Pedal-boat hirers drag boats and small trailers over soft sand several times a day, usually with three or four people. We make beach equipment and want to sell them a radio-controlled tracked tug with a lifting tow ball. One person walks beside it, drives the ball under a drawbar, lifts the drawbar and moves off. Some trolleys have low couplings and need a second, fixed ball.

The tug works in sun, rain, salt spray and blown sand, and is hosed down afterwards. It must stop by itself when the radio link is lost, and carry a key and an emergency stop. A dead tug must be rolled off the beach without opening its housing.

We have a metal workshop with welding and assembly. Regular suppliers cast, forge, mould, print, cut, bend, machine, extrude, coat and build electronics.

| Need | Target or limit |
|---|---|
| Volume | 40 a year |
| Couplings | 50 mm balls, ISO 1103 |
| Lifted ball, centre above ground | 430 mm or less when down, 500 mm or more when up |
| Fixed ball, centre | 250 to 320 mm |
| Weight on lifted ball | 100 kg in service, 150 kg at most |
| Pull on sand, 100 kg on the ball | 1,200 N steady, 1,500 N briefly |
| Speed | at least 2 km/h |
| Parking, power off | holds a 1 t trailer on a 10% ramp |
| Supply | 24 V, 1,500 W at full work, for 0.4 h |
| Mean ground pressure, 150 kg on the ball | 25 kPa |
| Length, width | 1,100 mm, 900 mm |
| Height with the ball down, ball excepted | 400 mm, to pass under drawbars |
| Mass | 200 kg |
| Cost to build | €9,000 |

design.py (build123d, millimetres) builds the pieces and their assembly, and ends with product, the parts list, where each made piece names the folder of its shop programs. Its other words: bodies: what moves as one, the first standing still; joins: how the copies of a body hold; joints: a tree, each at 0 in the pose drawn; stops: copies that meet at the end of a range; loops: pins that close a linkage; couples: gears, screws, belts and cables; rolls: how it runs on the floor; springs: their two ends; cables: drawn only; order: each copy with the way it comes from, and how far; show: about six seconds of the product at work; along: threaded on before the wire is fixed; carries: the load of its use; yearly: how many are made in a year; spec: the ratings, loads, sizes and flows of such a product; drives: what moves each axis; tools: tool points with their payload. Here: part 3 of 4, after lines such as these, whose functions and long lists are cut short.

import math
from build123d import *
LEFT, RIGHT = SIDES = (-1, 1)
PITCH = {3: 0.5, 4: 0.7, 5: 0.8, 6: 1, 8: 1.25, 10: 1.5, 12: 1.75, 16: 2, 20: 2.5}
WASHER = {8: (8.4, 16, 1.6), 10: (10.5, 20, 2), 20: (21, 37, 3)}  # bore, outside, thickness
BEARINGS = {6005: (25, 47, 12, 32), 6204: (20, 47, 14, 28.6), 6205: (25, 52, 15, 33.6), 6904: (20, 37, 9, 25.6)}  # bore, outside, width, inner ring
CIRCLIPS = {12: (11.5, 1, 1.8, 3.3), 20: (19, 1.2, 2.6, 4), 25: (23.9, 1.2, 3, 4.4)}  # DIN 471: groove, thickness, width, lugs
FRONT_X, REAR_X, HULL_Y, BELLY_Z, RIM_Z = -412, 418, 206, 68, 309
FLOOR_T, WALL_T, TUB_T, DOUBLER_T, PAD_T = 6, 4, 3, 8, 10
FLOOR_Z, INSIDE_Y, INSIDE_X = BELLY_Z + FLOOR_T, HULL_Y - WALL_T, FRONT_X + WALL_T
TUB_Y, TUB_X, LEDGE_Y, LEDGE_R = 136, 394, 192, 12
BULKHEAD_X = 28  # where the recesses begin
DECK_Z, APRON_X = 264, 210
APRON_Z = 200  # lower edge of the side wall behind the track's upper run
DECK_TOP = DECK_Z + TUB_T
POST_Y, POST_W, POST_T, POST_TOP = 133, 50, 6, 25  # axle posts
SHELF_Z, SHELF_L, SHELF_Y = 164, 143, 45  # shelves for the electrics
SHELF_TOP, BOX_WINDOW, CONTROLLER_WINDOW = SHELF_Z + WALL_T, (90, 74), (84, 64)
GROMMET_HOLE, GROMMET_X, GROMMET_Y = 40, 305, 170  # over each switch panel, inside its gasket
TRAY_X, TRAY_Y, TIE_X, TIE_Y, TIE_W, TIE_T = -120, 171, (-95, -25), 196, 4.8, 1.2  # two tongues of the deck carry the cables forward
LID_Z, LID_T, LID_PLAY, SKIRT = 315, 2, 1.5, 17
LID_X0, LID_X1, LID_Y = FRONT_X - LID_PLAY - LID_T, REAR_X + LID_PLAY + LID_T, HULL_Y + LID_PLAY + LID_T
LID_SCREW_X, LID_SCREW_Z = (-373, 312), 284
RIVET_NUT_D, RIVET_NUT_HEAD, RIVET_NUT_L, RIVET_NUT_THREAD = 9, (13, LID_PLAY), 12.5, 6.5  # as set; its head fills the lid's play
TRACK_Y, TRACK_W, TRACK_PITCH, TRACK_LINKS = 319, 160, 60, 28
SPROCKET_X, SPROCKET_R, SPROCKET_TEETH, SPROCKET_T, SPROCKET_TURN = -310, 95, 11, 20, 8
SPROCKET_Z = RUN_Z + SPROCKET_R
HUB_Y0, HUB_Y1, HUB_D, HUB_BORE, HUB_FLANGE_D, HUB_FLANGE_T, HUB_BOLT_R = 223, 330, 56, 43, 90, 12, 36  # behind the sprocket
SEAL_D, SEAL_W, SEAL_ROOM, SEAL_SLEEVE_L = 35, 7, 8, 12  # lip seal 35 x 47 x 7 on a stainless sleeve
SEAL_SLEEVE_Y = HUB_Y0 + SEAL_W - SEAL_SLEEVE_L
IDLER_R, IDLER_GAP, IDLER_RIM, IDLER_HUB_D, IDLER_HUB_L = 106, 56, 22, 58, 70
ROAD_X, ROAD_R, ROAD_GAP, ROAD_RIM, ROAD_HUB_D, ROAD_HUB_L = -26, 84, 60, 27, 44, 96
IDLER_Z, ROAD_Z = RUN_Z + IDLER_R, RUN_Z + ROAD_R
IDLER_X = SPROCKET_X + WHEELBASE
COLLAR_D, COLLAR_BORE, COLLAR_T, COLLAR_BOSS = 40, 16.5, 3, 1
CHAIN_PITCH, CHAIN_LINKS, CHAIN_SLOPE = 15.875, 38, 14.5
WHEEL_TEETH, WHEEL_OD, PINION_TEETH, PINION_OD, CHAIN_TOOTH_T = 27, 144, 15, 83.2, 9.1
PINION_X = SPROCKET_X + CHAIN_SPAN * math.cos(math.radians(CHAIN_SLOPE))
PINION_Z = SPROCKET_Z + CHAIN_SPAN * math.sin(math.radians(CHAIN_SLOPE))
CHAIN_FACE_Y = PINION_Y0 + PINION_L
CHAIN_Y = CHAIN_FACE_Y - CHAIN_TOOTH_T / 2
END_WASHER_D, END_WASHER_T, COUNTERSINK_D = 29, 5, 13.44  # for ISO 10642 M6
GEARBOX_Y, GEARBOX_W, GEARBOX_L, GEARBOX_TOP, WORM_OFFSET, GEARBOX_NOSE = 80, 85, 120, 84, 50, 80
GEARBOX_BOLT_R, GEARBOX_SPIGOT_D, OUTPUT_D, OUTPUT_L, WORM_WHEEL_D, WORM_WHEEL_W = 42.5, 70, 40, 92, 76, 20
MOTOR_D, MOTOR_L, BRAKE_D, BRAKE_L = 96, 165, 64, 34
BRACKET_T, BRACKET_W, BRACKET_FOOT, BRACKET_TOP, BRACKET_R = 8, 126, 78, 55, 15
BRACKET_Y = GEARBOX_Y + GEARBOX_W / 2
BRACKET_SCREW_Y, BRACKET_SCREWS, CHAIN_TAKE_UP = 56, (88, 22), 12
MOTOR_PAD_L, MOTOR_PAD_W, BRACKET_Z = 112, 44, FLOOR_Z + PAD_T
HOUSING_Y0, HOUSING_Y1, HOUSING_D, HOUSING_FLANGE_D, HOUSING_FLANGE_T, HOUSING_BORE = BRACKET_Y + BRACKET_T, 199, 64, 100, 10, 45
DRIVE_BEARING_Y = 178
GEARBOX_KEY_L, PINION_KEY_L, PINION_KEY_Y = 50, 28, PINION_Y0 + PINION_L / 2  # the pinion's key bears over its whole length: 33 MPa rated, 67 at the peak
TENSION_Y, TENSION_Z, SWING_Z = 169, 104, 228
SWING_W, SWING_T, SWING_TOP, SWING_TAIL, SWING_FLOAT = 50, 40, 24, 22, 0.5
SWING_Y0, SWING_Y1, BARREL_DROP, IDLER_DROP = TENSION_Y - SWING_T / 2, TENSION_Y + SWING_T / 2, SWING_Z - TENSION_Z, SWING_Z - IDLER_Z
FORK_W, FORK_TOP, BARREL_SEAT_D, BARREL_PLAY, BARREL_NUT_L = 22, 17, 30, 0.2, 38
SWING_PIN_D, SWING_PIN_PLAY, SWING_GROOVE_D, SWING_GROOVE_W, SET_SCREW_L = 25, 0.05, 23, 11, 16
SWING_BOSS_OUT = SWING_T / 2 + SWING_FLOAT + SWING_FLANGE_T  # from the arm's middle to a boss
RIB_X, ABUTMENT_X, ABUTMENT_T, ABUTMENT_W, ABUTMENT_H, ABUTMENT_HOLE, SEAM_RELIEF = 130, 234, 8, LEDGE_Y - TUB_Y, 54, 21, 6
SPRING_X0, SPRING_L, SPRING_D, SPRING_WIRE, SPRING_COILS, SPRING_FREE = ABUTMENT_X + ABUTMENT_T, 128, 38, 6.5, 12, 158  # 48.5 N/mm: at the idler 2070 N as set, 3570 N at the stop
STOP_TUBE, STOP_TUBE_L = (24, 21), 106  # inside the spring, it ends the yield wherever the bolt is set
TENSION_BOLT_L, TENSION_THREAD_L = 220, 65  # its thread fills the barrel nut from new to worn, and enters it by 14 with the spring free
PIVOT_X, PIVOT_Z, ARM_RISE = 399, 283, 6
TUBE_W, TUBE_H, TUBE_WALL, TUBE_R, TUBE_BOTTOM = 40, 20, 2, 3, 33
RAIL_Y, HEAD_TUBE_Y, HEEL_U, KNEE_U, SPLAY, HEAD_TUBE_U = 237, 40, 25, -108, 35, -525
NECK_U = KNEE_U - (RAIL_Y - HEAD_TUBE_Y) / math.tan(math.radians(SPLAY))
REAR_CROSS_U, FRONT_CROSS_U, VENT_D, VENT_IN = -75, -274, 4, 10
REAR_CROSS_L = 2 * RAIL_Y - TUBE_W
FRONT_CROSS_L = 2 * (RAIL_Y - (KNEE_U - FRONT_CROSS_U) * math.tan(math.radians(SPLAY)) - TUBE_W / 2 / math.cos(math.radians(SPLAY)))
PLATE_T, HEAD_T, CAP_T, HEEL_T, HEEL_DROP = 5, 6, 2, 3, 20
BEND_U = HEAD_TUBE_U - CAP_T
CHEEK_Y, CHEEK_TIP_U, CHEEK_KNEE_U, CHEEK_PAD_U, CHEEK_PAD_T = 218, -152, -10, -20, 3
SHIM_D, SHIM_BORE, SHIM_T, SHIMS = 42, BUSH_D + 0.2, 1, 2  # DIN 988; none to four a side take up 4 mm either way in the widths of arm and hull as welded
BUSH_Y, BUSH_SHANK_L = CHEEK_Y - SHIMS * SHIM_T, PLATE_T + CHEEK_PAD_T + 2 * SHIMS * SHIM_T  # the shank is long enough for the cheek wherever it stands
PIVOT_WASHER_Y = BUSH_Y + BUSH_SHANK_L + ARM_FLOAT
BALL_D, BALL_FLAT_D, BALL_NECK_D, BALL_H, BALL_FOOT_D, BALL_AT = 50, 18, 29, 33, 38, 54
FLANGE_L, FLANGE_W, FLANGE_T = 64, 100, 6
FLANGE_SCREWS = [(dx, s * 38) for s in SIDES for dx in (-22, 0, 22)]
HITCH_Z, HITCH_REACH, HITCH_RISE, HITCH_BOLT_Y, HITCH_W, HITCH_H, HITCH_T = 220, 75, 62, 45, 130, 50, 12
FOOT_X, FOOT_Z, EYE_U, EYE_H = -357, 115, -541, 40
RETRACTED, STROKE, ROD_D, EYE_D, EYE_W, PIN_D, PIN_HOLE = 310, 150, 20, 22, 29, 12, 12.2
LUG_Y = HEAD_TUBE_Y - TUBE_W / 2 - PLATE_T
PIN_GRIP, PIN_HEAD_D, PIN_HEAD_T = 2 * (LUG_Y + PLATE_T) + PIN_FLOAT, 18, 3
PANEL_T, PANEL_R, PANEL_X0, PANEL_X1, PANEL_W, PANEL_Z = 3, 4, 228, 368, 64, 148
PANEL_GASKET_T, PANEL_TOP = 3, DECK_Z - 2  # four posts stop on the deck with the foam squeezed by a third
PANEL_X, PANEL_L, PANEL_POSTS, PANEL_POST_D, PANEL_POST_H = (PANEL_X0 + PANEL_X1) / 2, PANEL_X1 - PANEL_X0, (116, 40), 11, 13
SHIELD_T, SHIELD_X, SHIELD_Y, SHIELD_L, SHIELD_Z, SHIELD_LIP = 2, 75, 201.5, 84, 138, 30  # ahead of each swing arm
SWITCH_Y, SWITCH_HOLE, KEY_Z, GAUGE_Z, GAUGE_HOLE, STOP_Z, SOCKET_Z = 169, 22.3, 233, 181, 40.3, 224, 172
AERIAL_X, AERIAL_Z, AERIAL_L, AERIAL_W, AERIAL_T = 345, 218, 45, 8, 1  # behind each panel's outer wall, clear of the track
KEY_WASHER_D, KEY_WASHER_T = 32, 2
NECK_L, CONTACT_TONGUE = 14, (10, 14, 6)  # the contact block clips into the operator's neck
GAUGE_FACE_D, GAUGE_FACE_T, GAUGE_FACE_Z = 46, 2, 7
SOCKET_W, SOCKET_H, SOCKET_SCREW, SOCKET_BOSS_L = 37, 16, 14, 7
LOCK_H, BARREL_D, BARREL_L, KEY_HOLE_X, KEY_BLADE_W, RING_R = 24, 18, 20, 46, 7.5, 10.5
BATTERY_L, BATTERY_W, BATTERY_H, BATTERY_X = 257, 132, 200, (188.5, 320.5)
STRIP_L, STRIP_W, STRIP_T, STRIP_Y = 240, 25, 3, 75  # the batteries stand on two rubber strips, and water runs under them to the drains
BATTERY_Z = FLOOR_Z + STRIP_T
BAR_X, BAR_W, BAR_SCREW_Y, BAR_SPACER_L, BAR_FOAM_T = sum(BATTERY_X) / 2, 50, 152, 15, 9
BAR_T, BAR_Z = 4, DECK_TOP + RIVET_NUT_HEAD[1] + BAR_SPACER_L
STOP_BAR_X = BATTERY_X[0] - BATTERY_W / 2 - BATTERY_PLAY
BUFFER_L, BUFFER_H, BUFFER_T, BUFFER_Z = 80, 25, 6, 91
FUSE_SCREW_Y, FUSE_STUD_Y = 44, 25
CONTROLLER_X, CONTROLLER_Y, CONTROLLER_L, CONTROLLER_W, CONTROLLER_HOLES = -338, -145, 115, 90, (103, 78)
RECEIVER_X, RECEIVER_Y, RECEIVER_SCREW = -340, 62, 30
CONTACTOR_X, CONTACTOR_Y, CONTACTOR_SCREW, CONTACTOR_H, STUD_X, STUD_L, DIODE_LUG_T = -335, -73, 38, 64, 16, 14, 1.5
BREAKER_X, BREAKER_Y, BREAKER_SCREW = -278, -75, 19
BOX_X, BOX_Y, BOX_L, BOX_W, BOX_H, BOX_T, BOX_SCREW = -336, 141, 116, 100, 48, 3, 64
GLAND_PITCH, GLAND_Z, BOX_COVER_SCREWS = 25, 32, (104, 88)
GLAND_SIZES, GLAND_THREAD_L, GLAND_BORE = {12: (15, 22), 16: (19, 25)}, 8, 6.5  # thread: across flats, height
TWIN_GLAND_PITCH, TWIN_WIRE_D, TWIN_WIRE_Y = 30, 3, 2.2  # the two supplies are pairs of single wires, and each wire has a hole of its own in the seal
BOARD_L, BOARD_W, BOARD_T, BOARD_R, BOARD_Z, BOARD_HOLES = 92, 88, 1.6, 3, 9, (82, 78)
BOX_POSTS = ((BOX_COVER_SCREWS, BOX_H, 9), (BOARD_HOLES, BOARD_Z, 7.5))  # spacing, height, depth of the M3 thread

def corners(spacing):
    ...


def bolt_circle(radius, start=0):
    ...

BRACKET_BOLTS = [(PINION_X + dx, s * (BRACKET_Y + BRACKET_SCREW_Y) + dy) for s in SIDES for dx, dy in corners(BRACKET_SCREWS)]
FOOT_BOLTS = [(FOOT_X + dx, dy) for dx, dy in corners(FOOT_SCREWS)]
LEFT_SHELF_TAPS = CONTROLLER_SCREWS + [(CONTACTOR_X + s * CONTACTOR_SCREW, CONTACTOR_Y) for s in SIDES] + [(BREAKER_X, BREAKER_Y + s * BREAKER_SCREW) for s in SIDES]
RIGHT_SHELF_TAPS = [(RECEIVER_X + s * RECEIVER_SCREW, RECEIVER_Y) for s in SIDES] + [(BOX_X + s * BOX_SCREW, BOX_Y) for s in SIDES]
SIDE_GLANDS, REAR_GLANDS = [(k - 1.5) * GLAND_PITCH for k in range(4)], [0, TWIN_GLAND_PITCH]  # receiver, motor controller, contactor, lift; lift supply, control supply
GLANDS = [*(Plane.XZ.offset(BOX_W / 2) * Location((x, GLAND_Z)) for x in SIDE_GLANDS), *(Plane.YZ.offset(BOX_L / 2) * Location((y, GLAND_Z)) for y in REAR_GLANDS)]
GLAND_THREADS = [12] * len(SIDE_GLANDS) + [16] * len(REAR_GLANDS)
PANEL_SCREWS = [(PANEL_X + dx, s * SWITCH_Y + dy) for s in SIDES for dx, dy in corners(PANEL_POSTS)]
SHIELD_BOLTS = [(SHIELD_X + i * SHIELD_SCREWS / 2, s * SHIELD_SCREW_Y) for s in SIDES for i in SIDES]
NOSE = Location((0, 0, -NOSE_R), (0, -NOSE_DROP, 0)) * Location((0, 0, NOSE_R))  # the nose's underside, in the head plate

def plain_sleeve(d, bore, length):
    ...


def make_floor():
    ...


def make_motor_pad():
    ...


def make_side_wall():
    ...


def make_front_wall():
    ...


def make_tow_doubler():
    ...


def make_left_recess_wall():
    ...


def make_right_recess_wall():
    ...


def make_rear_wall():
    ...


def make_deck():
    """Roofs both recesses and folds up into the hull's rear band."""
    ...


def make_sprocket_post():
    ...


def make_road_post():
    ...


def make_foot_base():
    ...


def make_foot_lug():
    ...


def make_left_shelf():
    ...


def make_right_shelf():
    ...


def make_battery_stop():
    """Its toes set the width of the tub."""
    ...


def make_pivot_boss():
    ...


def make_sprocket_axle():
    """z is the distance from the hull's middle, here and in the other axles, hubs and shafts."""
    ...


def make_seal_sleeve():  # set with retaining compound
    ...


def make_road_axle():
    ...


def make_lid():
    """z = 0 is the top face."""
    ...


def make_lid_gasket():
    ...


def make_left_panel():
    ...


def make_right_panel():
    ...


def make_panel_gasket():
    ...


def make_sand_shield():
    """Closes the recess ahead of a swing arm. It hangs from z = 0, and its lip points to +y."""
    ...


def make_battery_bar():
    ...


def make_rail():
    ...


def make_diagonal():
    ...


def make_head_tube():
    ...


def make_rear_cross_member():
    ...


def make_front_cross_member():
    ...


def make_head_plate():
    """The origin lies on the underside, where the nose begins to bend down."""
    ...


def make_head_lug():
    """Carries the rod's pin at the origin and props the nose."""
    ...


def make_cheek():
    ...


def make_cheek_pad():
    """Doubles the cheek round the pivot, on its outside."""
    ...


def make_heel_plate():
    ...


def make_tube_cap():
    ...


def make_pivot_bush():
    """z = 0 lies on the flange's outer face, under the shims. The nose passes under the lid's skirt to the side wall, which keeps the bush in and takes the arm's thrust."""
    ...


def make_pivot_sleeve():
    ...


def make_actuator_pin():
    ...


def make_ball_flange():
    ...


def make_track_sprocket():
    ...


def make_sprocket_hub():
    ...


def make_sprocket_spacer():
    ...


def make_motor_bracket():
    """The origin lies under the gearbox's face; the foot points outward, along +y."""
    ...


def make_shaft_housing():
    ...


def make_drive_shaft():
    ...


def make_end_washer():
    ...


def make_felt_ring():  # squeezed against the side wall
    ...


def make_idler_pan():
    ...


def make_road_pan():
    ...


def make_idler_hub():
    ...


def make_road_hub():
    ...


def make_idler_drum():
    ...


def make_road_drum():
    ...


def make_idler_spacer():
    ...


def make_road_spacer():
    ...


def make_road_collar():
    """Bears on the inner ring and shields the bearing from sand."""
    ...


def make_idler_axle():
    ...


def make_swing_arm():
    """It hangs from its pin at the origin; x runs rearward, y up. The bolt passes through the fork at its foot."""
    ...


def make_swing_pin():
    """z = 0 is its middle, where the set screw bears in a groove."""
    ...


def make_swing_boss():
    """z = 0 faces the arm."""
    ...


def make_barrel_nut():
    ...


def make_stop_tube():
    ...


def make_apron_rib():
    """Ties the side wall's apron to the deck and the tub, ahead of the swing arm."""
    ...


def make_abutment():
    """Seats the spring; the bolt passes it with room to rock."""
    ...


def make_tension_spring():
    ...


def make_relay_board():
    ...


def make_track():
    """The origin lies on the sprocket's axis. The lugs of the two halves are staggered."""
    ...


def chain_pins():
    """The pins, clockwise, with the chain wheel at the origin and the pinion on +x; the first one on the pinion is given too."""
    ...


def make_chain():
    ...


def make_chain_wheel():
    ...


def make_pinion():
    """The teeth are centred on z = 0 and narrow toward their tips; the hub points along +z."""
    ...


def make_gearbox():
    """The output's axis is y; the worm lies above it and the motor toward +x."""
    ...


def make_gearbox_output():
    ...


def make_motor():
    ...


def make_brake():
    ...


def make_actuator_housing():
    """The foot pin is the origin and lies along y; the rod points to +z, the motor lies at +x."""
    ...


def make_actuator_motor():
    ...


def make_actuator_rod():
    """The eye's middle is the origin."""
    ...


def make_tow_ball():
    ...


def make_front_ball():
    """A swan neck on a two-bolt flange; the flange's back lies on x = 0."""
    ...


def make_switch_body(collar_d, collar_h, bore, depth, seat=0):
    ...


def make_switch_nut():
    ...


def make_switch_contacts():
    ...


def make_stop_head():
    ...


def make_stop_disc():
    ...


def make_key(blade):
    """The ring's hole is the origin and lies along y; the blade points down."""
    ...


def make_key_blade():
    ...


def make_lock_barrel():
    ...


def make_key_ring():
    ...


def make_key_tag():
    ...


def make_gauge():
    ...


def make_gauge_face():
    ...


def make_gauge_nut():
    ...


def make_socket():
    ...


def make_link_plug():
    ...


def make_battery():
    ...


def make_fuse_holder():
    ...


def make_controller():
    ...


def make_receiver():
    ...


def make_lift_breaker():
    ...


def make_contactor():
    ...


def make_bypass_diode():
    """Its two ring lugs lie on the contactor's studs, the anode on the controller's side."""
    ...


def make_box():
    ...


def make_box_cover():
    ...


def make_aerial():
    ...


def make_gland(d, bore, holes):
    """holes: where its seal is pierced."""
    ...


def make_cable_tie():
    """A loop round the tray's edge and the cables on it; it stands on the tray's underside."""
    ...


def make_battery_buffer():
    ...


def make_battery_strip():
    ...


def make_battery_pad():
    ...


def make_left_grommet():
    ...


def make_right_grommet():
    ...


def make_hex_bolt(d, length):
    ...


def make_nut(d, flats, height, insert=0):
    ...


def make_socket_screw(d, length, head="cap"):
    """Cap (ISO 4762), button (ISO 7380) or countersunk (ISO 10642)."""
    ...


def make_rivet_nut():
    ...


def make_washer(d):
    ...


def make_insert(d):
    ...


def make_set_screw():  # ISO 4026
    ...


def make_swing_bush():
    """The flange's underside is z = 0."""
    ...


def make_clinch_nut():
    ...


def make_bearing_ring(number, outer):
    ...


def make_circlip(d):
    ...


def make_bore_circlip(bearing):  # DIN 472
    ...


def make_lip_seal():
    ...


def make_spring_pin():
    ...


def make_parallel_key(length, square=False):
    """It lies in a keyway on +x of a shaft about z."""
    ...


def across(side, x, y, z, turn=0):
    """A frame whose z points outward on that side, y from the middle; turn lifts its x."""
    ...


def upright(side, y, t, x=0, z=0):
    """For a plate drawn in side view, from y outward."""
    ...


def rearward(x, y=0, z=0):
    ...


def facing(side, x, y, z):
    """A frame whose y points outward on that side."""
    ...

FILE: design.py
def arm_tube(side, u, y, turn=0):
    return ARM * Location((u, side * y, TUBE_BOTTOM + TUBE_H / 2), (0, 0, side * turn)) * Rot(0 if side == RIGHT else 180, 0, 0)


FLIP = Rot(180, 0, 0)
ARM = Location((PIVOT_X, 0, PIVOT_Z), (0, ARM_RISE, 0))
HEAD = ARM * Location((BEND_U, 0, TUBE_BOTTOM + TUBE_H))
BALL_SEAT = HEAD * NOSE * Location((-BALL_AT, 0, HEAD_T))
FOOT, EYE = Vector(FOOT_X, 0, FOOT_Z), (ARM * Location((EYE_U, 0, EYE_H))).position
ROD_WAY, ROD_OUT = (EYE - FOOT).normalized(), (EYE - FOOT).length - RETRACTED
ACTUATOR = Location(Plane(FOOT, x_dir=(ROD_WAY.Z, 0, -ROD_WAY.X), z_dir=ROD_WAY))
PINION_TURN = CHAIN_SLOPE + chain_pins()[1]
BOX = Location((BOX_X, BOX_Y, SHELF_TOP))
KEY_X, RING_Z = PANEL_X1 + KEY_HOLE_X, KEY_Z - RING_R - 2.1
HUB_BEARINGS = (HUB_Y0 + SEAL_ROOM, HUB_Y1 - BEARINGS[6005][2])
SWING_BOSSES = [Pos(IDLER_X, s * TENSION_Y, SWING_Z) * across(s * way, 0, SWING_BOSS_OUT, 0) for s in SIDES for way in (-1, 1)]  # in the tub's wall, then in the apron
ROAD_BEARINGS = (TRACK_Y - ROAD_HUB_L / 2, TRACK_Y + ROAD_HUB_L / 2 - BEARINGS[6904][2])
IDLER_BEARINGS = (TRACK_Y - IDLER_HUB_L / 2, TRACK_Y + IDLER_HUB_L / 2 - BEARINGS[6204][2])

on_sprocket = lambda side, y=0: across(side, SPROCKET_X, y, SPROCKET_Z, SPROCKET_TURN)
on_pinion = lambda side, y=0: across(side, PINION_X, y, PINION_Z, PINION_TURN)
on_gearbox = lambda side, y=0: across(side, PINION_X, y, PINION_Z)
on_road = lambda side, y=0: across(side, ROAD_X, y, ROAD_Z)
on_idler = lambda side, y=0: across(side, IDLER_X, y, IDLER_Z)
on_swing = lambda side, y=TENSION_Y: across(side, IDLER_X, y, SWING_Z)
on_pivot = lambda side, y=0: across(side, PIVOT_X, y, PIVOT_Z)
on_tension = lambda side, x: rearward(x, side * TENSION_Y, TENSION_Z)
on_panel = lambda side, z, out=0: rearward(PANEL_X1 + out, side * SWITCH_Y, z)
on_motor = lambda side, x: rearward(PINION_X + GEARBOX_NOSE + x, side * GEARBOX_Y, PINION_Z + WORM_OFFSET) * Rot(0, 0, side * 45)

if __name__ == "__main__":
    both = lambda place, piece: [place(s) * piece for s in SIDES]
    each = lambda places, piece: [place * piece for place in places]
    switch_nut, switch_contacts, circlip_25 = make_switch_nut(), make_switch_contacts(), make_circlip(25)
    assembly = Compound(children=[
        Pos(0, 0, BELLY_Z) * make_floor(),  # Floor-1
        *both(lambda s: upright(s, INSIDE_Y, WALL_T), make_side_wall()),  # Side wall
        rearward(FRONT_X) * make_front_wall(),  # Front wall-1
        rearward(INSIDE_X, 0, HITCH_Z) * make_tow_doubler(),  # Tow doubler-1
        Pos(BULKHEAD_X - TUB_T, TUB_T - TUB_Y, (FLOOR_Z + DECK_Z) / 2) * FLIP * make_left_recess_wall(),  # Left recess wall-1
        Pos(BULKHEAD_X - TUB_T, TUB_Y - TUB_T, (FLOOR_Z + DECK_Z) / 2) * make_right_recess_wall(),  # Right recess wall-1
        rearward(TUB_X - TUB_T, 0, (FLOOR_Z + DECK_Z) / 2) * make_rear_wall(),  # Rear wall-1
        Pos(0, 0, DECK_Z) * make_deck(),  # Deck-1
        *both(lambda s: upright(s, POST_Y, POST_T, SPROCKET_X, SPROCKET_Z), make_sprocket_post()),  # Sprocket post
        *both(lambda s: upright(s, POST_Y, POST_T, ROAD_X, ROAD_Z), make_road_post()),  # Road post
        *both(lambda s: Pos(PINION_X, s * (BRACKET_Y + BRACKET_SCREW_Y), FLOOR_Z), make_motor_pad()),  # Motor pad
        Pos(0, 0, SHELF_Z) * make_left_shelf(),  # Left shelf-1
        Pos(0, 0, SHELF_Z) * make_right_shelf(),  # Right shelf-1
        rearward(STOP_BAR_X - POST_T, 0, FLOOR_Z) * make_battery_stop(),  # Battery stop-1
        *both(lambda s: on_pivot(s, INSIDE_Y), make_pivot_boss()),  # Pivot boss
        *both(on_sprocket, make_sprocket_axle()),  # Sprocket axle
        *both(on_road, make_road_axle()),  # Road axle
        *both(lambda s: facing(s, RIB_X + WALL_T / 2, TUB_Y, APRON_Z) * rearward(-WALL_T / 2), make_apron_rib()),  # Apron rib
        *each(SWING_BOSSES, make_swing_boss()),  # Swing boss
        *both(lambda s: facing(s, ABUTMENT_X + ABUTMENT_T / 2, TUB_Y, FLOOR_Z) * rearward(-ABUTMENT_T / 2), make_abutment()),  # Abutment

        Pos(0, 0, LID_Z) * make_lid(),  # Lid-1
        Pos((LID_X0 + LID_X1) / 2, 0, LID_Z - LID_T) * make_lid_gasket(),  # Lid gasket-1
        *each([across(s, x, LID_Y, LID_SCREW_Z) for s in SIDES for x in LID_SCREW_X], make_socket_screw(6, 16, "button")),  # Lid screw
        *each([across(s, x, HULL_Y, LID_SCREW_Z) for s in SIDES for x in LID_SCREW_X] + [Pos(BAR_X, s * BAR_SCREW_Y, DECK_TOP) for s in SIDES], make_rivet_nut()),  # Rivet nut
        Pos(FRONT_X, 0, HITCH_Z) * make_front_ball(),  # Front ball-1
        *both(lambda s: rearward(FRONT_X - HITCH_T, s * HITCH_BOLT_Y, HITCH_Z) * FLIP, make_hex_bolt(16, 45)),  # Hitch bolt
        *both(lambda s: rearward(INSIDE_X + DOUBLER_T, s * HITCH_BOLT_Y, HITCH_Z), make_nut(16, 24, 14.8, 4.8)),  # Hitch nut

        *both(lambda s: facing(s, PINION_X, BRACKET_Y, BRACKET_Z), make_motor_bracket()),  # Motor bracket
        *each([Pos(x, y, BRACKET_Z + BRACKET_T) for x, y in BRACKET_BOLTS], make_washer(10)),  # Bracket washer
        *each([Pos(x, y, BRACKET_Z + BRACKET_T + WASHER[10][2]) for x, y in BRACKET_BOLTS], make_socket_screw(10, 20)),  # Bracket screw
        *both(lambda s: Pos(PINION_X, s * GEARBOX_Y, PINION_Z), make_gearbox()),  # Gearbox
        *both(lambda s: on_pinion(s, GEARBOX_Y), make_gearbox_output()),  # Gearbox output
        *both(lambda s: on_motor(s, 0), make_motor()),  # Motor
        *both(lambda s: on_motor(s, MOTOR_L), make_brake()),  # Brake
        *both(on_gearbox, make_shaft_housing()),  # Shaft housing
        *each([on_gearbox(s, HOUSING_Y0 + HOUSING_FLANGE_T) * Pos(p) for s in SIDES for p in bolt_circle(GEARBOX_BOLT_R)], make_socket_screw(8, 30)),  # Housing screw
        *both(lambda s: on_gearbox(s, DRIVE_BEARING_Y), make_bearing_ring(6205, True)),  # Drive bearing outer
        *both(lambda s: on_gearbox(s, DRIVE_BEARING_Y), make_bearing_ring(6205, False)),  # Drive bearing inner
        *both(lambda s: on_gearbox(s, DRIVE_BEARING_Y + BEARINGS[6205][2]), make_bore_circlip(6205)),  # Bore circlip
        *both(lambda s: on_gearbox(s, DRIVE_BEARING_Y - CIRCLIPS[25][1]), circlip_25),  # Shaft circlip
        *both(lambda s: on_gearbox(s, HOUSING_Y1), make_felt_ring()),  # Felt ring
        *both(on_pinion, make_drive_shaft()),  # Drive shaft
        *both(lambda s: on_pinion(s, GEARBOX_Y), make_parallel_key(GEARBOX_KEY_L)),  # Gearbox key
        *both(lambda s: on_pinion(s, PINION_KEY_Y), make_parallel_key(PINION_KEY_L, square=True)),  # Pinion key
        *both(lambda s: on_pinion(s, CHAIN_Y) * FLIP, make_pinion()),  # Pinion
        *both(lambda s: on_pinion(s, CHAIN_FACE_Y), make_end_washer()),  # End washer
        *both(lambda s: on_pinion(s, CHAIN_FACE_Y + END_WASHER_T), make_socket_screw(6, 16, "countersunk")),  # Pinion screw
        *both(lambda s: across(LEFT, SPROCKET_X, -s * CHAIN_Y, SPROCKET_Z, CHAIN_SLOPE), make_chain()),  # Chain

        *both(on_sprocket, make_sprocket_hub()),  # Sprocket hub
        *both(lambda s: on_sprocket(s, CHAIN_Y), make_chain_wheel()),  # Chain wheel
        *each([on_sprocket(s, CHAIN_Y - CHAIN_TOOTH_T / 2) * Pos(p) * FLIP for s in SIDES for p in bolt_circle(HUB_BOLT_R)], make_socket_screw(8, 20)),  # Chain wheel screw
        *both(lambda s: on_sprocket(s, TRACK_Y - SPROCKET_T / 2), make_track_sprocket()),  # Track sprocket
        *each([on_sprocket(s, TRACK_Y + SPROCKET_T / 2) * Pos(p) for s in SIDES for p in bolt_circle(HUB_BOLT_R)], make_socket_screw(8, 30, "button")),  # Sprocket screw
        *each([on_sprocket(s, TRACK_Y + SPROCKET_T / 2) * Pos(p) for s in SIDES for p in bolt_circle(HUB_BOLT_R, 45)], make_spring_pin()),  # Spring pin
        *each([on_sprocket(s, y) for s in SIDES for y in HUB_BEARINGS], make_bearing_ring(6005, True)),  # Hub bearing outer
        *each([on_sprocket(s, y) for s in SIDES for y in HUB_BEARINGS], make_bearing_ring(6005, False)),  # Hub bearing inner
        *both(lambda s: on_sprocket(s, HUB_BEARINGS[0] + BEARINGS[6005][2]), make_sprocket_spacer()),  # Sprocket spacer
        *both(lambda s: on_sprocket(s, HUB_Y0), make_lip_seal()),  # Lip seal
        *both(lambda s: on_sprocket(s, SEAL_SLEEVE_Y), make_seal_sleeve()),  # Seal sleeve
        *both(lambda s: on_sprocket(s, HUB_Y1), circlip_25),  # Hub circlip

        *both(lambda s: on_road(s, TRACK_Y), make_road_hub()),  # Road hub
        *each([on_road(s, TRACK_Y) * turn * Pos(0, 0, ROAD_GAP / 2) for s in SIDES for turn in (FLIP, Rot())], make_road_pan()),  # Road pan
        *both(lambda s: on_road(s, TRACK_Y), make_road_drum()),  # Road drum
        *each([on_road(s, TRACK_Y) * turn * Pos(0, 0, BEARINGS[6904][2] - ROAD_HUB_L / 2) for s in SIDES for turn in (Rot(), FLIP)], make_bore_circlip(6904)),  # Road hub circlip
        *each([on_road(s, y) for s in SIDES for y in ROAD_BEARINGS], make_bearing_ring(6904, True)),  # Road bearing outer
        *each([on_road(s, y) for s in SIDES for y in ROAD_BEARINGS], make_bearing_ring(6904, False)),  # Road bearing inner
        *both(lambda s: on_road(s, ROAD_BEARINGS[0] + BEARINGS[6904][2]), make_road_spacer()),  # Road spacer
        *both(lambda s: on_road(s, TRACK_Y + ROAD_HUB_L / 2), make_road_collar()),  # Road collar
        *both(lambda s: on_road(s, TRACK_Y + ROAD_HUB_L / 2 + COLLAR_BOSS + COLLAR_T), make_nut(16, 24, 14.8, 4.8)),  # Road nut

        *both(lambda s: on_idler(s, TRACK_Y), make_idler_hub()),  # Idler hub
        *each([on_idler(s, TRACK_Y) * turn * Pos(0, 0, IDLER_GAP / 2) for s in SIDES for turn in (FLIP, Rot())], make_idler_pan()),  # Idler pan
        *both(lambda s: on_idler(s, TRACK_Y), make_idler_drum()),  # Idler drum
        *each([on_idler(s, TRACK_Y) * turn * Pos(0, 0, BEARINGS[6204][2] - IDLER_HUB_L / 2) for s in SIDES for turn in (Rot(), FLIP)], make_bore_circlip(6204)),  # Idler hub circlip
        *each([on_idler(s, y) for s in SIDES for y in IDLER_BEARINGS], make_bearing_ring(6204, True)),  # Idler bearing outer
        *each([on_idler(s, y) for s in SIDES for y in IDLER_BEARINGS], make_bearing_ring(6204, False)),  # Idler bearing inner
        *both(lambda s: on_idler(s, IDLER_BEARINGS[0] + BEARINGS[6204][2]), make_idler_spacer()),  # Idler spacer
        *both(lambda s: on_idler(s, TRACK_Y + IDLER_HUB_L / 2), make_circlip(20)),  # Idler circlip
        *both(on_idler, make_idler_axle()),  # Idler axle
        *both(lambda s: upright(s, SWING_Y0, SWING_T, IDLER_X, SWING_Z), make_swing_arm()),  # Swing arm
        *each([place * FLIP for place in SWING_BOSSES], make_swing_bush()),  # Swing bush
        *both(on_swing, make_swing_pin()),  # Swing pin
        *both(lambda s: rearward(IDLER_X + SWING_GROOVE_D / 2 + SET_SCREW_L, s * TENSION_Y, SWING_Z), make_set_screw()),  # Set screw
        *both(lambda s: across(s, IDLER_X, TENSION_Y, TENSION_Z), make_barrel_nut()),  # Barrel nut
        *both(lambda s: on_tension(s, SPRING_X0 + SPRING_L - STOP_TUBE_L), make_stop_tube()),  # Stop tube
        *both(lambda s: on_tension(s, SPRING_X0), make_tension_spring()),  # Tension spring
        *both(lambda s: on_tension(s, SPRING_X0 + SPRING_L), make_washer(20)),  # Spring washer
        *both(lambda s: on_tension(s, SPRING_X0 + SPRING_L + WASHER[20][2]), make_hex_bolt(20, TENSION_BOLT_L)),  # Tension bolt
        *both(lambda s: Pos(SPROCKET_X, s * TRACK_Y, SPROCKET_Z), make_track()),  # Track

        *both(lambda s: arm_tube(s, KNEE_U, RAIL_Y), make_rail()),  # Rail
        *both(lambda s: arm_tube(s, NECK_U, HEAD_TUBE_Y, SPLAY), make_diagonal()),  # Diagonal
        *both(lambda s: arm_tube(s, HEAD_TUBE_U, HEAD_TUBE_Y), make_head_tube()),  # Head tube
        arm_tube(RIGHT, REAR_CROSS_U, -REAR_CROSS_L / 2, 90) * make_rear_cross_member(),  # Rear cross member-1
        arm_tube(RIGHT, FRONT_CROSS_U, -FRONT_CROSS_L / 2, 90) * make_front_cross_member(),  # Front cross member-1
        HEAD * make_head_plate(),  # Head plate-1
        *both(lambda s: ARM * upright(s, LUG_Y, PLATE_T, EYE_U, EYE_H), make_head_lug()),  # Head lug
        *both(lambda s: ARM * upright(s, CHEEK_Y, PLATE_T), make_cheek()),  # Cheek
        *both(lambda s: ARM * upright(s, CHEEK_Y + PLATE_T, CHEEK_PAD_T), make_cheek_pad()),  # Cheek pad
        *both(lambda s: ARM * facing(s, HEEL_U + HEEL_T / 2, RAIL_Y, 0) * rearward(-HEEL_T / 2), make_heel_plate()),  # Heel plate
        *both(lambda s: ARM * rearward(BEND_U, s * HEAD_TUBE_Y, TUBE_BOTTOM + TUBE_H / 2), make_tube_cap()),  # Tube cap
        *both(lambda s: on_pivot(s, BUSH_Y), make_pivot_bush()),  # Pivot bush
        *each([on_pivot(s, BUSH_Y + k * SHIM_T) for s in SIDES for k in range(SHIMS)], plain_sleeve(SHIM_D, SHIM_BORE, SHIM_T)),  # Pivot shim
        *both(lambda s: on_pivot(s, HULL_Y), make_pivot_sleeve()),  # Pivot sleeve
        *both(lambda s: on_pivot(s, PIVOT_WASHER_Y), make_washer(20)),  # Pivot washer
        *both(lambda s: on_pivot(s, PIVOT_WASHER_Y + WASHER[20][2]), make_hex_bolt(20, 50)),  # Pivot bolt
        BALL_SEAT * make_ball_flange(),  # Ball flange-1
        BALL_SEAT * Pos(0, 0, FLANGE_T) * make_tow_ball(),  # Tow ball-1
        *each([BALL_SEAT * Pos(x, y, FLANGE_T) for x, y in FLANGE_SCREWS], make_washer(8)),  # Flange washer
        *each([BALL_SEAT * Pos(x, y, FLANGE_T + WASHER[8][2]) for x, y in FLANGE_SCREWS], make_socket_screw(8, 16, "button")),  # Flange screw

        ACTUATOR * make_actuator_housing(),  # Actuator housing-1
        ACTUATOR * make_actuator_motor(),  # Actuator motor-1
        ACTUATOR * Pos(0, 0, RETRACTED + ROD_OUT) * make_actuator_rod(),  # Actuator rod-1
        Pos(FOOT_X, 0, FLOOR_Z) * make_foot_base(),  # Foot base-1
        *both(lambda s: upright(s, LUG_Y, PLATE_T, FOOT_X, FOOT_Z), make_foot_lug()),  # Foot lug
        *each([Pos(x, y, BELLY_Z) * FLIP for x, y in FOOT_BOLTS], make_socket_screw(8, 16, "button")),  # Floor screw
        *each([across(RIGHT, p.X, -PIN_GRIP / 2, p.Z) for p in (FOOT, EYE)], make_actuator_pin()),  # Actuator pin
        *each([across(RIGHT, p.X, PIN_GRIP / 2, p.Z, 180) for p in (FOOT, EYE)], make_circlip(PIN_D)),  # Pin circlip

        Pos(0, -SWITCH_Y, 0) * make_left_panel(),  # Left panel-1
        Pos(0, SWITCH_Y, 0) * make_right_panel(),  # Right panel-1
        *both(lambda s: Pos(PANEL_X, s * SWITCH_Y, PANEL_TOP), make_panel_gasket()),  # Panel gasket
        *each([Pos(x, y, DECK_Z) for x, y in PANEL_SCREWS], make_insert(5)),  # Panel insert
        *each([Pos(x, y, DECK_TOP) for x, y in PANEL_SCREWS], make_socket_screw(5, 10, "button")),  # Panel screw
        *both(lambda s: across(s, AERIAL_X, SWITCH_Y + PANEL_W / 2 - PANEL_T, AERIAL_Z), make_aerial()),  # Aerial
        *both(lambda s: facing(-s, SHIELD_X, -SHIELD_Y, DECK_Z), make_sand_shield()),  # Sand shield
        *each([Pos(x, y, DECK_Z - SHIELD_T) * FLIP for x, y in SHIELD_BOLTS], make_clinch_nut()),  # Clinch nut
        *each([Pos(x, y, DECK_TOP) for x, y in SHIELD_BOLTS], make_socket_screw(6, 10, "button")),  # Shield screw
        on_panel(LEFT, KEY_Z) * plain_sleeve(KEY_WASHER_D, SWITCH_HOLE, KEY_WASHER_T),  # Key switch washer-1
        on_panel(LEFT, KEY_Z) * make_switch_body(28, LOCK_H - KEY_WASHER_T, BARREL_D, BARREL_L, seat=KEY_WASHER_T),  # Key switch-1
        on_panel(LEFT, KEY_Z, -PANEL_T) * switch_nut,  # Key switch nut-1
        on_panel(LEFT, KEY_Z) * switch_contacts,  # Key switch contacts-1
        on_panel(LEFT, KEY_Z, LOCK_H) * make_lock_barrel(),  # Lock barrel-1
        Location((KEY_X, -SWITCH_Y, KEY_Z), (0, 90, 0)) * make_key(KEY_HOLE_X - LOCK_H - 17.5 + BARREL_L),  # Key-1
        rearward(KEY_X, -SWITCH_Y, RING_Z) * make_key_ring(),  # Key ring-1
        Pos(KEY_X, -SWITCH_Y, RING_Z - RING_R - 1.9) * make_key(0),  # Spare key-1
        Pos(KEY_X, -SWITCH_Y, RING_Z - RING_R - 1.9 - 17.5) * make_key_blade(),  # Spare key blade-1
        Pos(KEY_X, 3.5 - SWITCH_Y, RING_Z - RING_R - 1.4) * make_key_tag(),  # Key tag-1
        on_panel(LEFT, GAUGE_Z) * make_gauge(),  # Gauge-1
        on_panel(LEFT, GAUGE_Z, GAUGE_FACE_Z) * make_gauge_face(),  # Gauge face-1
        on_panel(LEFT, GAUGE_Z, -PANEL_T) * FLIP * make_gauge_nut(),  # Gauge nut-1
        on_panel(RIGHT, STOP_Z) * make_stop_disc(),  # Stop disc-1
        on_panel(RIGHT, STOP_Z) * make_switch_body(29.5, 11, 18, 8, seat=1),  # Stop button-1
        on_panel(RIGHT, STOP_Z, 19) * make_stop_head(),  # Stop head-1
        on_panel(RIGHT, STOP_Z, -PANEL_T) * switch_nut,  # Stop nut-1
        on_panel(RIGHT, STOP_Z) * switch_contacts,  # Stop contacts-1
        on_panel(RIGHT, SOCKET_Z) * make_socket(),  # Socket-1
        *both(lambda s: on_panel(RIGHT, SOCKET_Z + s * SOCKET_SCREW, 3), make_socket_screw(4, 8, "button")),  # Socket screw
        *both(lambda s: on_panel(RIGHT, SOCKET_Z + s * SOCKET_SCREW), make_insert(4)),  # Socket insert
        on_panel(RIGHT, SOCKET_Z, 3) * make_link_plug(),  # Link plug-1

        *both(lambda s: Pos(BAR_X, s * STRIP_Y, FLOOR_Z), make_battery_strip()),  # Battery strip
        *both(lambda s: facing(s, BATTERY_X[s > 0], 0, BATTERY_Z), make_battery()),  # Battery
        *each([across(s, BAR_X, TUB_Y - TUB_T, BUFFER_Z) for s in SIDES] + [rearward(STOP_BAR_X, 0, BUFFER_Z) * FLIP, rearward(TUB_X - TUB_T, 0, BUFFER_Z)], make_battery_buffer()),  # Battery buffer
        Pos(BAR_X, 0, BAR_Z) * make_battery_pad(),  # Battery pad-1
        Pos(BAR_X, 0, BAR_Z) * make_battery_bar(),  # Battery bar-1
        *both(lambda s: Pos(BAR_X, s * BAR_SCREW_Y, BAR_Z - BAR_SPACER_L), plain_sleeve(12, 6.4, BAR_SPACER_L)),  # Bar spacer
        *both(lambda s: Pos(BAR_X, s * BAR_SCREW_Y, BAR_Z + BAR_T), make_socket_screw(6, 35)),  # Bar screw
        Pos(BAR_X, 0, BAR_Z + BAR_T) * make_fuse_holder(),  # Fuse holder-1
        *both(lambda s: Pos(BAR_X, s * FUSE_SCREW_Y, BAR_Z + BAR_T + 6), make_socket_screw(4, 10)),  # Fuse screw
        Pos(CONTROLLER_X, CONTROLLER_Y, SHELF_TOP) * make_controller(),  # Motor controller-1
        Pos(RECEIVER_X, RECEIVER_Y, SHELF_TOP) * make_receiver(),  # Receiver-1
        Pos(CONTACTOR_X, CONTACTOR_Y, SHELF_TOP) * make_contactor(),  # Contactor-1
        Pos(CONTACTOR_X, CONTACTOR_Y, SHELF_TOP + CONTACTOR_H) * make_bypass_diode(),  # Bypass diode-1
        *both(lambda s: Pos(CONTACTOR_X + s * STUD_X, CONTACTOR_Y, SHELF_TOP + CONTACTOR_H + DIODE_LUG_T), make_nut(8, 13, 6.8)),  # Stud nut
        Location((BREAKER_X, BREAKER_Y, SHELF_TOP), (0, 0, 90)) * make_lift_breaker(),  # Lift breaker-1
        BOX * make_box(),  # Board box-1
        *each([Pos(x, y, SHELF_TOP + 4) for x, y in LEFT_SHELF_TAPS + RIGHT_SHELF_TAPS], make_socket_screw(4, 8)),  # Shelf screw
        BOX * Pos(0, 0, BOARD_Z) * make_relay_board(),  # Relay board-1
        *each([BOX * Pos(x, y, BOARD_Z + BOARD_T) for x, y in corners(BOARD_HOLES)], make_socket_screw(3, 8)),  # Board screw
        BOX * Pos(0, 0, BOX_H) * make_box_cover(),  # Box cover-1
        *each([BOX * Pos(x, y, BOX_H + BOX_T) for x, y in corners(BOX_COVER_SCREWS)], make_socket_screw(3, 10)),  # Cover screw
        Pos(GROMMET_X, -GROMMET_Y, DECK_TOP) * make_left_grommet(),  # Left grommet-1
        Pos(GROMMET_X, GROMMET_Y, DECK_TOP) * make_right_grommet(),  # Right grommet-1
        *each([Pos(x, s * (TRAY_Y + TIE_Y - TUB_T / 2) / 2, DECK_Z) for s in SIDES for x in TIE_X], make_cable_tie()),  # Cable tie
        *each([BOX * place for place in GLANDS[:len(SIDE_GLANDS)]], make_gland(12, GLAND_BORE, [(0, 0)])),  # Gland
        *each([BOX * place for place in GLANDS[len(SIDE_GLANDS):]], make_gland(16, TWIN_WIRE_D, [(s * TWIN_WIRE_Y, 0) for s in SIDES])),  # Twin gland
    ])


# ---------------------------------------------------------------- product

GREEN, ORANGE, BLACK, DARK, ZINC = "#2db742 paint", "#ff5a14 paint", "#121212 paint", "#2e363f paint", "zinc steel"
S235, S355, DC01, STAINLESS = "mild steel S235", "structural steel S355", "steel DC01", "stainless steel 316"
GEARMOTOR = "braked worm gear motor 24 V 500 W, size 50, 30:1, 100 rpm, 35 N m, spring brake 1 N m 9 W, IP65"
LIFTER = "electric linear actuator 24 V, 4000 N, 8 mm/s, stroke 150, IP66, self-locking, with end switches and potentiometer"
KEY_SWITCH = "panel key switch 22 mm, 2 positions, maintained, 1 NO, 10 A, IP65"
STOP_BUTTON = "emergency stop button 22 mm, 40 mm head, twist release, 1 NC, 10 A, IP65"
GAUGE, ENCLOSURE = "battery charge gauge 24 V, round, bezel 52, barrel M40 x 1.5 with ring nut, potted, IP67", "sealed enclosure 116 x 100 x 51, IP65"
TRACK_SIDES = (("left", LEFT, 0), ("right", RIGHT, 1))
NOMINAL_RPM, NOMINAL_NM = 100, 35
MOTOR_END = PINION_X + GEARBOX_NOSE + MOTOR_L


def made(name, material, finish, **more):
    return {name: {"folder": name.lower().replace(" ", "_"), "material": material, "finish": finish, **more}}


def bought(name, what, material=None, finish=None, grams=None, **more):
    return {name: {key: value for key, value in {"bought": what, "material": material, "finish": finish, "grams": grams, **more}.items() if value is not None}}


def thread(d, start, end, male=False, pitch=None):
    return {"male": male, "d": d, "pitch": pitch or PITCH[d], "from": list(start), "to": list(end)}


def copies(name, count):
    return [f"{name}-{n + 1}" for n in range(count)]


def one_side(k, *names):
    """The copies on side k (0 left, 1 right); a name may come with its number a side."""
    return [f"{name}-{k * count + n + 1}" for name, count in (item if isinstance(item, tuple) else (item, 1) for item in names) for n in range(count)]


def put(what, way=None, travel=None, **more):
    step = {"put": [what] if isinstance(what, str) else what, **more}
    return {**step, "from": list(way), "travel": travel} if way else step


def way_of(place, direction):
    return list((place * Pos(direction)).position - place.position)


UP, DOWN, AFT, FORE, PORT, STARBOARD = (0, 0, 1), (0, 0, -1), (1, 0, 0), (-1, 0, 0), (0, -1, 0), (0, 1, 0)
ARM_UP, ARM_DOWN, ARM_AFT, ARM_FORE = (way_of(ARM, d) for d in (UP, DOWN, AFT, FORE))
BALL_UP = way_of(BALL_SEAT, UP)

pieces = {}

for entry in [
    *[made(name, S355, GREEN) for name in ("Floor", "Side wall", "Front wall", "Tow doubler", "Sprocket post", "Road post", "Motor pad", "Battery stop", "Pivot boss", "Sprocket axle", "Apron rib", "Swing boss", "Abutment")],
    made("Road axle", S355, "bright steel"),  # its seat and thread are masked when the hull is coated, and get a waterproof grease, as all seats do
    *[made(name, S235, GREEN) for name in ("Left recess wall", "Right recess wall", "Rear wall", "Deck", "Left shelf", "Right shelf")],
    made("Lid", DC01, GREEN), made("Sand shield", S235, DARK), *[made(name, "PA12", "#2e363f plastic") for name in ("Left panel", "Right panel")],
    *[made(name, S235, ORANGE) for name in ("Rail", "Diagonal", "Head tube", "Rear cross member", "Front cross member", "Heel plate", "Tube cap")],
    *[made(name, S355, ORANGE) for name in ("Head plate", "Head lug", "Cheek", "Cheek pad")],
    *[made(name, S355, BLACK) for name in ("Ball flange", "Idler hub", "Road hub", "Idler pan", "Road pan", "Foot base", "Foot lug")], made("Idler drum", S235, BLACK), made("Road drum", S235, BLACK),
    made("Idler axle", S355, BLACK), made("Swing arm", S355, BLACK, threads=[thread(10, (SWING_W / 2, 0, SWING_T / 2), (SWING_PIN_D / 2, 0, SWING_T / 2))]),
    made("Barrel nut", "phosphor bronze", "bronze", threads=[thread(20, (BARREL_SEAT_D / 2, 0, 0), (-BARREL_SEAT_D / 2, 0, 0))]),
    made("Motor bracket", S355, ZINC), made("Battery bar", S355, ZINC), made("Shaft housing", "aluminium 6061-T6", "anodised aluminium"),
    made("Track sprocket", "wear steel 450 HB", "#3d3632 paint"), made("Sprocket hub", "steel C45", ZINC), made("Drive shaft", "steel C45", ZINC),
    made("End washer", S235, "black zinc steel"), made("Road collar", S235, "black zinc steel"),
    *[made(name, S235, ZINC) for name in ("Sprocket spacer", "Idler spacer", "Road spacer")],
    *[made(name, STAINLESS, "stainless steel") for name in ("Pivot sleeve", "Actuator pin", "Swing pin", "Stop tube", "Seal sleeve")], made("Pivot bush", "acetal (POM)", "white plastic"),
    made("Tension spring", "spring steel", ZINC), made("Felt ring", "felt", "grey felt"), made("Relay board", "FR4", "green"),

    bought("Track", "rubber track 160 x 60 x 28, endless, steel cords and core bars", "rubber", "#2b2b2d rubber", 8800),
    bought("Chain", "roller chain 10B-1, simplex, 38 pitches, with a spring-clip connecting link", "steel", "#5c5148 steel", 570),
    bought("Pinion", "sprocket 10B-1, 15 teeth, bore 25, keyway 8", "steel C45", "steel", 602),
    bought("Chain wheel", "plate sprocket 10B-1, 27 teeth, bore 56, 4 holes", "steel C45", "blackened steel", 830),
    bought("Gearbox", GEARMOTOR, "aluminium", "#8c949c paint", 3100, threads=[thread(8, (x, s * GEARBOX_W / 2, z), (x, s * (GEARBOX_W / 2 - 16), z)) for s in SIDES for x, z in bolt_circle(GEARBOX_BOLT_R)]),
    bought("Gearbox output", GEARMOTOR, "steel", "steel", 600), bought("Motor", GEARMOTOR, "steel", BLACK, 5200), bought("Brake", GEARMOTOR, "steel", ZINC, 380),
    bought("Actuator housing", LIFTER, "aluminium", "aluminium", 1700), bought("Actuator motor", LIFTER, "steel", BLACK, 750), bought("Actuator rod", LIFTER, "stainless steel", "chrome", 550),
    bought("Tow ball", "weld-on tow ball 50 mm ISO 1103, forged, spigot 20", S355, ZINC, 590),  # bought bright, and plated with its flange after welding
    bought("Front ball", "flange tow ball 50 mm ISO 1103, two bolts M16 at 90", "steel", ZINC, 1500),
    bought("Lid gasket", "self-adhesive EPDM foam tape 12 x 6", "foam", "black foam", 25), bought("Panel gasket", "self-adhesive EPDM foam tape 6 x 3", "foam", "black foam", 1),
    bought("Swing bush", "flanged plain bush 25 x 28 x 16.5, flange 35, plastic", "filled pa6 with solid lubricant", "dark grey plastic", 3.74),
    bought("Lip seal", "rotary shaft seal 35 x 47 x 7, type A, nbr", "rubber NBR", "black rubber", 13),
    *[bought(f"{name} bearing {ring}", f"BEARING {number}") for name, number in (("Drive", 6205), ("Hub", 6005), ("Idler", 6204)) for ring in ("outer", "inner")],  # all with two lip seals
    *[bought(f"Road bearing {ring}", "ball bearing 6904-2RS, 20 x 37 x 9", "bearing steel", "steel", grams) for ring, grams in (("outer", 25), ("inner", 12))],
    *[bought(f"{name} circlip", f"shaft circlip DIN 471 {d} x {CIRCLIPS[d][1]}", "stainless spring steel 301", "stainless steel", grams, flexible=True) for name, d, grams in (("Shaft", 25, 1.8), ("Hub", 25, 1.8), ("Idler", 20, 1.3), ("Pin", 12, 0.5))],
    bought("Bore circlip", "bore circlip DIN 472 52 x 2", "spring steel", "blackened spring steel", 8),
    bought("Road hub circlip", "bore circlip DIN 472 37 x 1.5", "spring steel", "blackened spring steel", 3.7), bought("Idler hub circlip", "bore circlip DIN 472 47 x 1.75", "spring steel", "blackened spring steel", 6.5),
    bought("Pivot shim", "shim ring 30 x 42 x 1, stainless, DIN 988", "stainless steel", "stainless steel", 5.3),
    bought("Gearbox key", f"round-ended key 8 x 7 x {GEARBOX_KEY_L} to DIN 6885", "steel C45", "bright steel", 21),
    bought("Pinion key", f"square-ended key 8 x 7 x {PINION_KEY_L} to DIN 6885", "steel C45", "bright steel", 12),
    bought("Spring pin", "slotted spring pin ISO 8752 8 x 30, heavy duty, stainless", "stainless spring steel 301", "stainless steel", 6.7),  # drawn as driven in; free, it is 0.6 larger
    bought("Tension bolt", "hexagon bolt DIN 931 M20x220, 8.8, zinc-plated, with a nylon locking patch", "steel", ZINC, 600, threads=[thread(20, (0, 0, -TENSION_BOLT_L), (0, 0, TENSION_THREAD_L - TENSION_BOLT_L), True)]),
    bought("Rivet nut", "blind rivet nut M6, flat head, sheet 3-5.5, stainless", "stainless steel", "stainless steel", 4.7, threads=[thread(6, (0, 0, RIVET_NUT_THREAD - RIVET_NUT_L), (0, 0, -RIVET_NUT_L))]),
    # Screws without a nylon nut or patch are set with medium thread-locker. The pivot bolts get 60 N m, which their sleeves bear; the bracket screws 45 N m.
    # The ball flange is clamped metal to metal: its underside, its washers' seats and its seat on the head plate are masked from the powder.
    *[bought(name, what) for name, what in {
        "Hitch bolt": "ISO4017 M16x45", "Hitch nut": "ISO7040 M16", "Road nut": "ISO7040 M16", "Bracket screw": "ISO4762 M10x20", "Bracket washer": "ISO7089 M10",
        "Pinion screw": "ISO10642 M6x16", "Spring washer": "ISO7089 M20", "Pivot washer": "ISO7089 M20", "Pivot bolt": "ISO4017 M20x50",
        "Stud nut": "ISO4032 M8", "Clinch nut": "CLINCH M6", "Panel insert": "INSERT M5x8", "Socket insert": "INSERT M4x6", "Gland": "GLAND M12"}.items()],
    *[bought(name, what, finish="stainless steel") for name, what in {  # A4, against the salt
        "Lid screw": "ISO7380 M6x16", "Panel screw": "ISO7380 M5x10", "Shield screw": "ISO7380 M6x10", "Housing screw": "ISO4762 M8x30", "Chain wheel screw": "ISO4762 M8x20",
        "Sprocket screw": "ISO7380 M8x30", "Floor screw": "ISO7380 M8x16", "Socket screw": "ISO7380 M4x8", "Set screw": "ISO4026 M10x16", "Bar screw": "ISO4762 M6x35",
        "Flange screw": "ISO7380 M8x16", "Flange washer": "ISO7089 M8",
        "Fuse screw": "ISO4762 M4x10", "Shelf screw": "ISO4762 M4x8", "Board screw": "ISO4762 M3x8", "Cover screw": "ISO4762 M3x10"}.items()],
    bought("Cable tie", "nylon cable tie 4.8 wide, cut short", "pa6", "black plastic", 0.5, flexible=True),
    bought("Battery buffer", "self-adhesive EPDM foam tape 25 x 6, faced with PE slip film", "foam", "black foam", 2), bought("Battery pad", "self-adhesive EPDM foam tape 50 x 9", "foam", "black foam", 20),
    bought("Battery strip", "self-adhesive EPDM rubber strip 25 x 3", "rubber EPDM", "black rubber", 22), bought("Bar spacer", "spacer sleeve 12 x 6.4 x 15", "stainless steel", "stainless steel", 9.5),
    bought("Key switch", KEY_SWITCH, "pa6", "black plastic", 20, threads=[thread(22, (0, 0, -PANEL_T), (0, 0, -NECK_L), True, 1.5)]),
    bought("Key switch washer", "bonded sealing washer 32 x 2 for a 22 mm switch, aluminium with EPDM faces", "aluminium", "aluminium", 2),
    bought("Key switch nut", KEY_SWITCH, "pa6", "grey plastic", 3, threads=[thread(22, (0, 0, 0), (0, 0, -6), pitch=1.5)]),
    bought("Key switch contacts", KEY_SWITCH, "pa6", "grey plastic", 20), bought("Lock barrel", KEY_SWITCH, "zinc alloy", "chrome", 25), bought("Key", KEY_SWITCH, "pa6", "#b01820 plastic", 8),
    bought("Spare key", "spare key with a plastic bow", "pa6", "#d01830 plastic", 3), bought("Spare key blade", "spare key with a plastic bow", "nickel silver", "nickel", 4),
    bought("Key ring", "split key ring 22, wire 1.6", "stainless steel", "nickel", 1), bought("Key tag", "key tag 28 x 64", "beech", "beech", 3),
    bought("Gauge", GAUGE, "ABS", "black plastic", 45, threads=[thread(40, (0, 0, -PANEL_T), (0, 0, -20), True, 1.5)]), bought("Gauge face", GAUGE, "PC", "#f0621e plastic", 4),
    bought("Gauge nut", GAUGE, "ABS", "black plastic", 4, threads=[thread(40, (0, 0, 0), (0, 0, 6), pitch=1.5)]),
    bought("Stop disc", "legend disc 60 mm for a 22 mm stop button", "PVC", "yellow plastic", 3),
    bought("Stop button", STOP_BUTTON, "pa6", "black plastic", 14, threads=[thread(22, (0, 0, -PANEL_T), (0, 0, -NECK_L), True, 1.5)]), bought("Stop head", STOP_BUTTON, "pa6", "red plastic", 14),
    bought("Stop nut", STOP_BUTTON, "pa6", "grey plastic", 3, threads=[thread(22, (0, 0, 0), (0, 0, -6), pitch=1.5)]), bought("Stop contacts", STOP_BUTTON, "pa6", "grey plastic", 17),
    bought("Socket", "battery connector, panel socket with gasket, 3 poles, 110 A, IP67", "PC", "black plastic", 60),
    bought("Link plug", "battery connector, bridged plug with seal and pull handle, 110 A", "PC", "#e8283c plastic", 70),  # pulled, it cuts off track motors, brakes and lift; the charger's plug takes its place
    bought("Battery", "sealed lead-acid battery 12 V 50 Ah, 257 x 132 x 200, with flush handle", "ABS", "#3a3d40 plastic", 15500),
    bought("Fuse holder", "100 A slow bolt-down fuse and 5 A self-resetting blade breaker, 28 V, in a covered holder", "pa6", "black plastic", 90),
    bought("Motor controller", "two-channel DC motor controller 24 V 2 x 60 A, serial and enable inputs, current limit, over-voltage trip, two low-side brake outputs, potted, IP67", "aluminium", "black anodised aluminium", 480),
    bought("Receiver", "radio receiver 2.4 GHz, 6 channels, 5 V 0.2 W, two aerial sockets, fail-safe, IP67", "ABS", "black plastic", 25),
    bought("Contactor", "sealed DC contactor 100 A, coil 24 V 7 W, auxiliary make contact 2 A, brass studs M8", "pa6", "black plastic", 380,
           threads=[thread(8, (s * STUD_X, 0, CONTACTOR_H), (s * STUD_X, 0, CONTACTOR_H + STUD_L), True) for s in SIDES]),
    bought("Bypass diode", "rectifier diode 35 A 200 V, 400 A surge, potted, with two ring lugs M8", "copper", "black plastic", 18),
    bought("Lift breaker", "thermal circuit breaker 15 A, 28 V DC, self-resetting, sealed", "pa6", "black plastic", 25),
    bought("Board box", ENCLOSURE, "PC", "light grey plastic", 130, threads=[thread(3, (x, y, z), (x, y, z - depth)) for spacing, z, depth in BOX_POSTS for x, y in corners(spacing)]
           + [thread(d, place.position, (place * Pos(0, 0, -BOX_T)).position, pitch=1.5) for place, d in zip(GLANDS, GLAND_THREADS)]),
    bought("Twin gland", "cable gland M16 x 1.5 with a two-hole seal for 2 x 3 mm, nylon, IP68", "pa6", "light grey plastic", 7, threads=[thread(16, (0, 0, 0), (0, 0, -GLAND_THREAD_L), True, 1.5)]),
    bought("Box cover", ENCLOSURE, "PC", "light grey plastic", 42),
    *[bought(name, "rubber membrane grommet for several cables, 40 mm hole, 3 mm panel, IP65", "rubber", "black rubber", 9) for name in ("Left grommet", "Right grommet")],
    bought("Aerial", "self-adhesive flat dipole aerial 2.4 GHz, 45 x 8, with coaxial lead", "FR4", "black plastic", 1),
]:
    pieces.update(entry)

ARM_WELDMENT = [name for piece in ("Rail", "Diagonal", "Head tube", "Head lug", "Cheek", "Cheek pad", "Heel plate", "Tube cap") for name in copies(piece, 2)] + ["Rear cross member-1", "Front cross member-1", "Head plate-1"]
bodies = {
    "hull": ["Floor-1"],
    "arm": ARM_WELDMENT + copies("Pivot bush", 2) + copies("Pivot shim", 2 * SHIMS) + copies("Flange screw", 6) + copies("Flange washer", 6) + ["Ball flange-1", "Tow ball-1", "Actuator pin-2", "Pin circlip-2"],
    "actuator": ["Actuator housing-1", "Actuator motor-1"], "rod": ["Actuator rod-1"], "stop head": ["Stop head-1"],
    "key": ["Lock barrel-1", "Key-1", "Key ring-1", "Spare key-1", "Spare key blade-1", "Key tag-1"],
}
joints = [
    {"name": "arm", "type": "hinge", "on": "hull", "moves": "arm", "at": [PIVOT_X, 0, PIVOT_Z], "axis": [0, 1, 0], "range": [-4.6, 13]},
    {"name": "actuator swing", "type": "hinge", "on": "hull", "moves": "actuator", "at": list(FOOT), "axis": [0, -1, 0], "range": [-4.3, 6.1]},
    {"name": "lift", "type": "slide", "on": "actuator", "moves": "rod", "at": list(EYE), "axis": list(ROD_WAY), "range": [-ROD_OUT, STROKE - ROD_OUT]},
    {"name": "stop button", "type": "slide", "on": "hull", "moves": "stop head", "at": [PANEL_X1 + 19, SWITCH_Y, STOP_Z], "axis": list(FORE), "range": [0, 5], "holds_by": ["Stop head-1", "Stop button-1"]},
    {"name": "key", "type": "hinge", "on": "hull", "moves": "key", "at": [PANEL_X1, -SWITCH_Y, KEY_Z], "axis": list(AFT), "range": [0, 90], "holds_by": ["Lock barrel-1", "Key switch-1"]},
]
joins = [  # all welds are MIG
    ["Front wall-1", "Floor-1", "weld"], ["Tow doubler-1", "Front wall-1", "weld"], ["Rear wall-1", "Floor-1", "weld"], ["Deck-1", "Rear wall-1", "weld"], ["Battery stop-1", "Floor-1", "weld"],
    ["Tow ball-1", "Ball flange-1", "weld"], *[[name, "Floor-1", "glue"] for name in copies("Battery strip", 2)],
    ["Lid gasket-1", "Lid-1", "glue"], ["Battery pad-1", "Battery bar-1", "glue"], ["Battery buffer-3", "Battery stop-1", "glue"], ["Battery buffer-4", "Rear wall-1", "glue"],
    ["Link plug-1", "Socket-1", "press"],  # sprung contacts hold it, and a hand pulls it out
    *[[name, "Right panel-1", "press"] for name in copies("Socket insert", 2)],
    ["Key ring-1", "Key-1", "linked"], ["Spare key-1", "Key ring-1", "linked"], ["Key tag-1", "Key ring-1", "linked"],
    *[[name, "Deck-1", "snap"] for name in ("Left grommet-1", "Right grommet-1")], *[[name, "Deck-1", "tie"] for name in copies("Cable tie", 4)],
]
loops = [{"between": ["rod", "arm"], "at": list(EYE), "axis": [0, 1, 0]}]
couples, stops, springs, drives, hull_steps, arm_steps, drive_steps, gear_steps = ([] for _ in range(8))
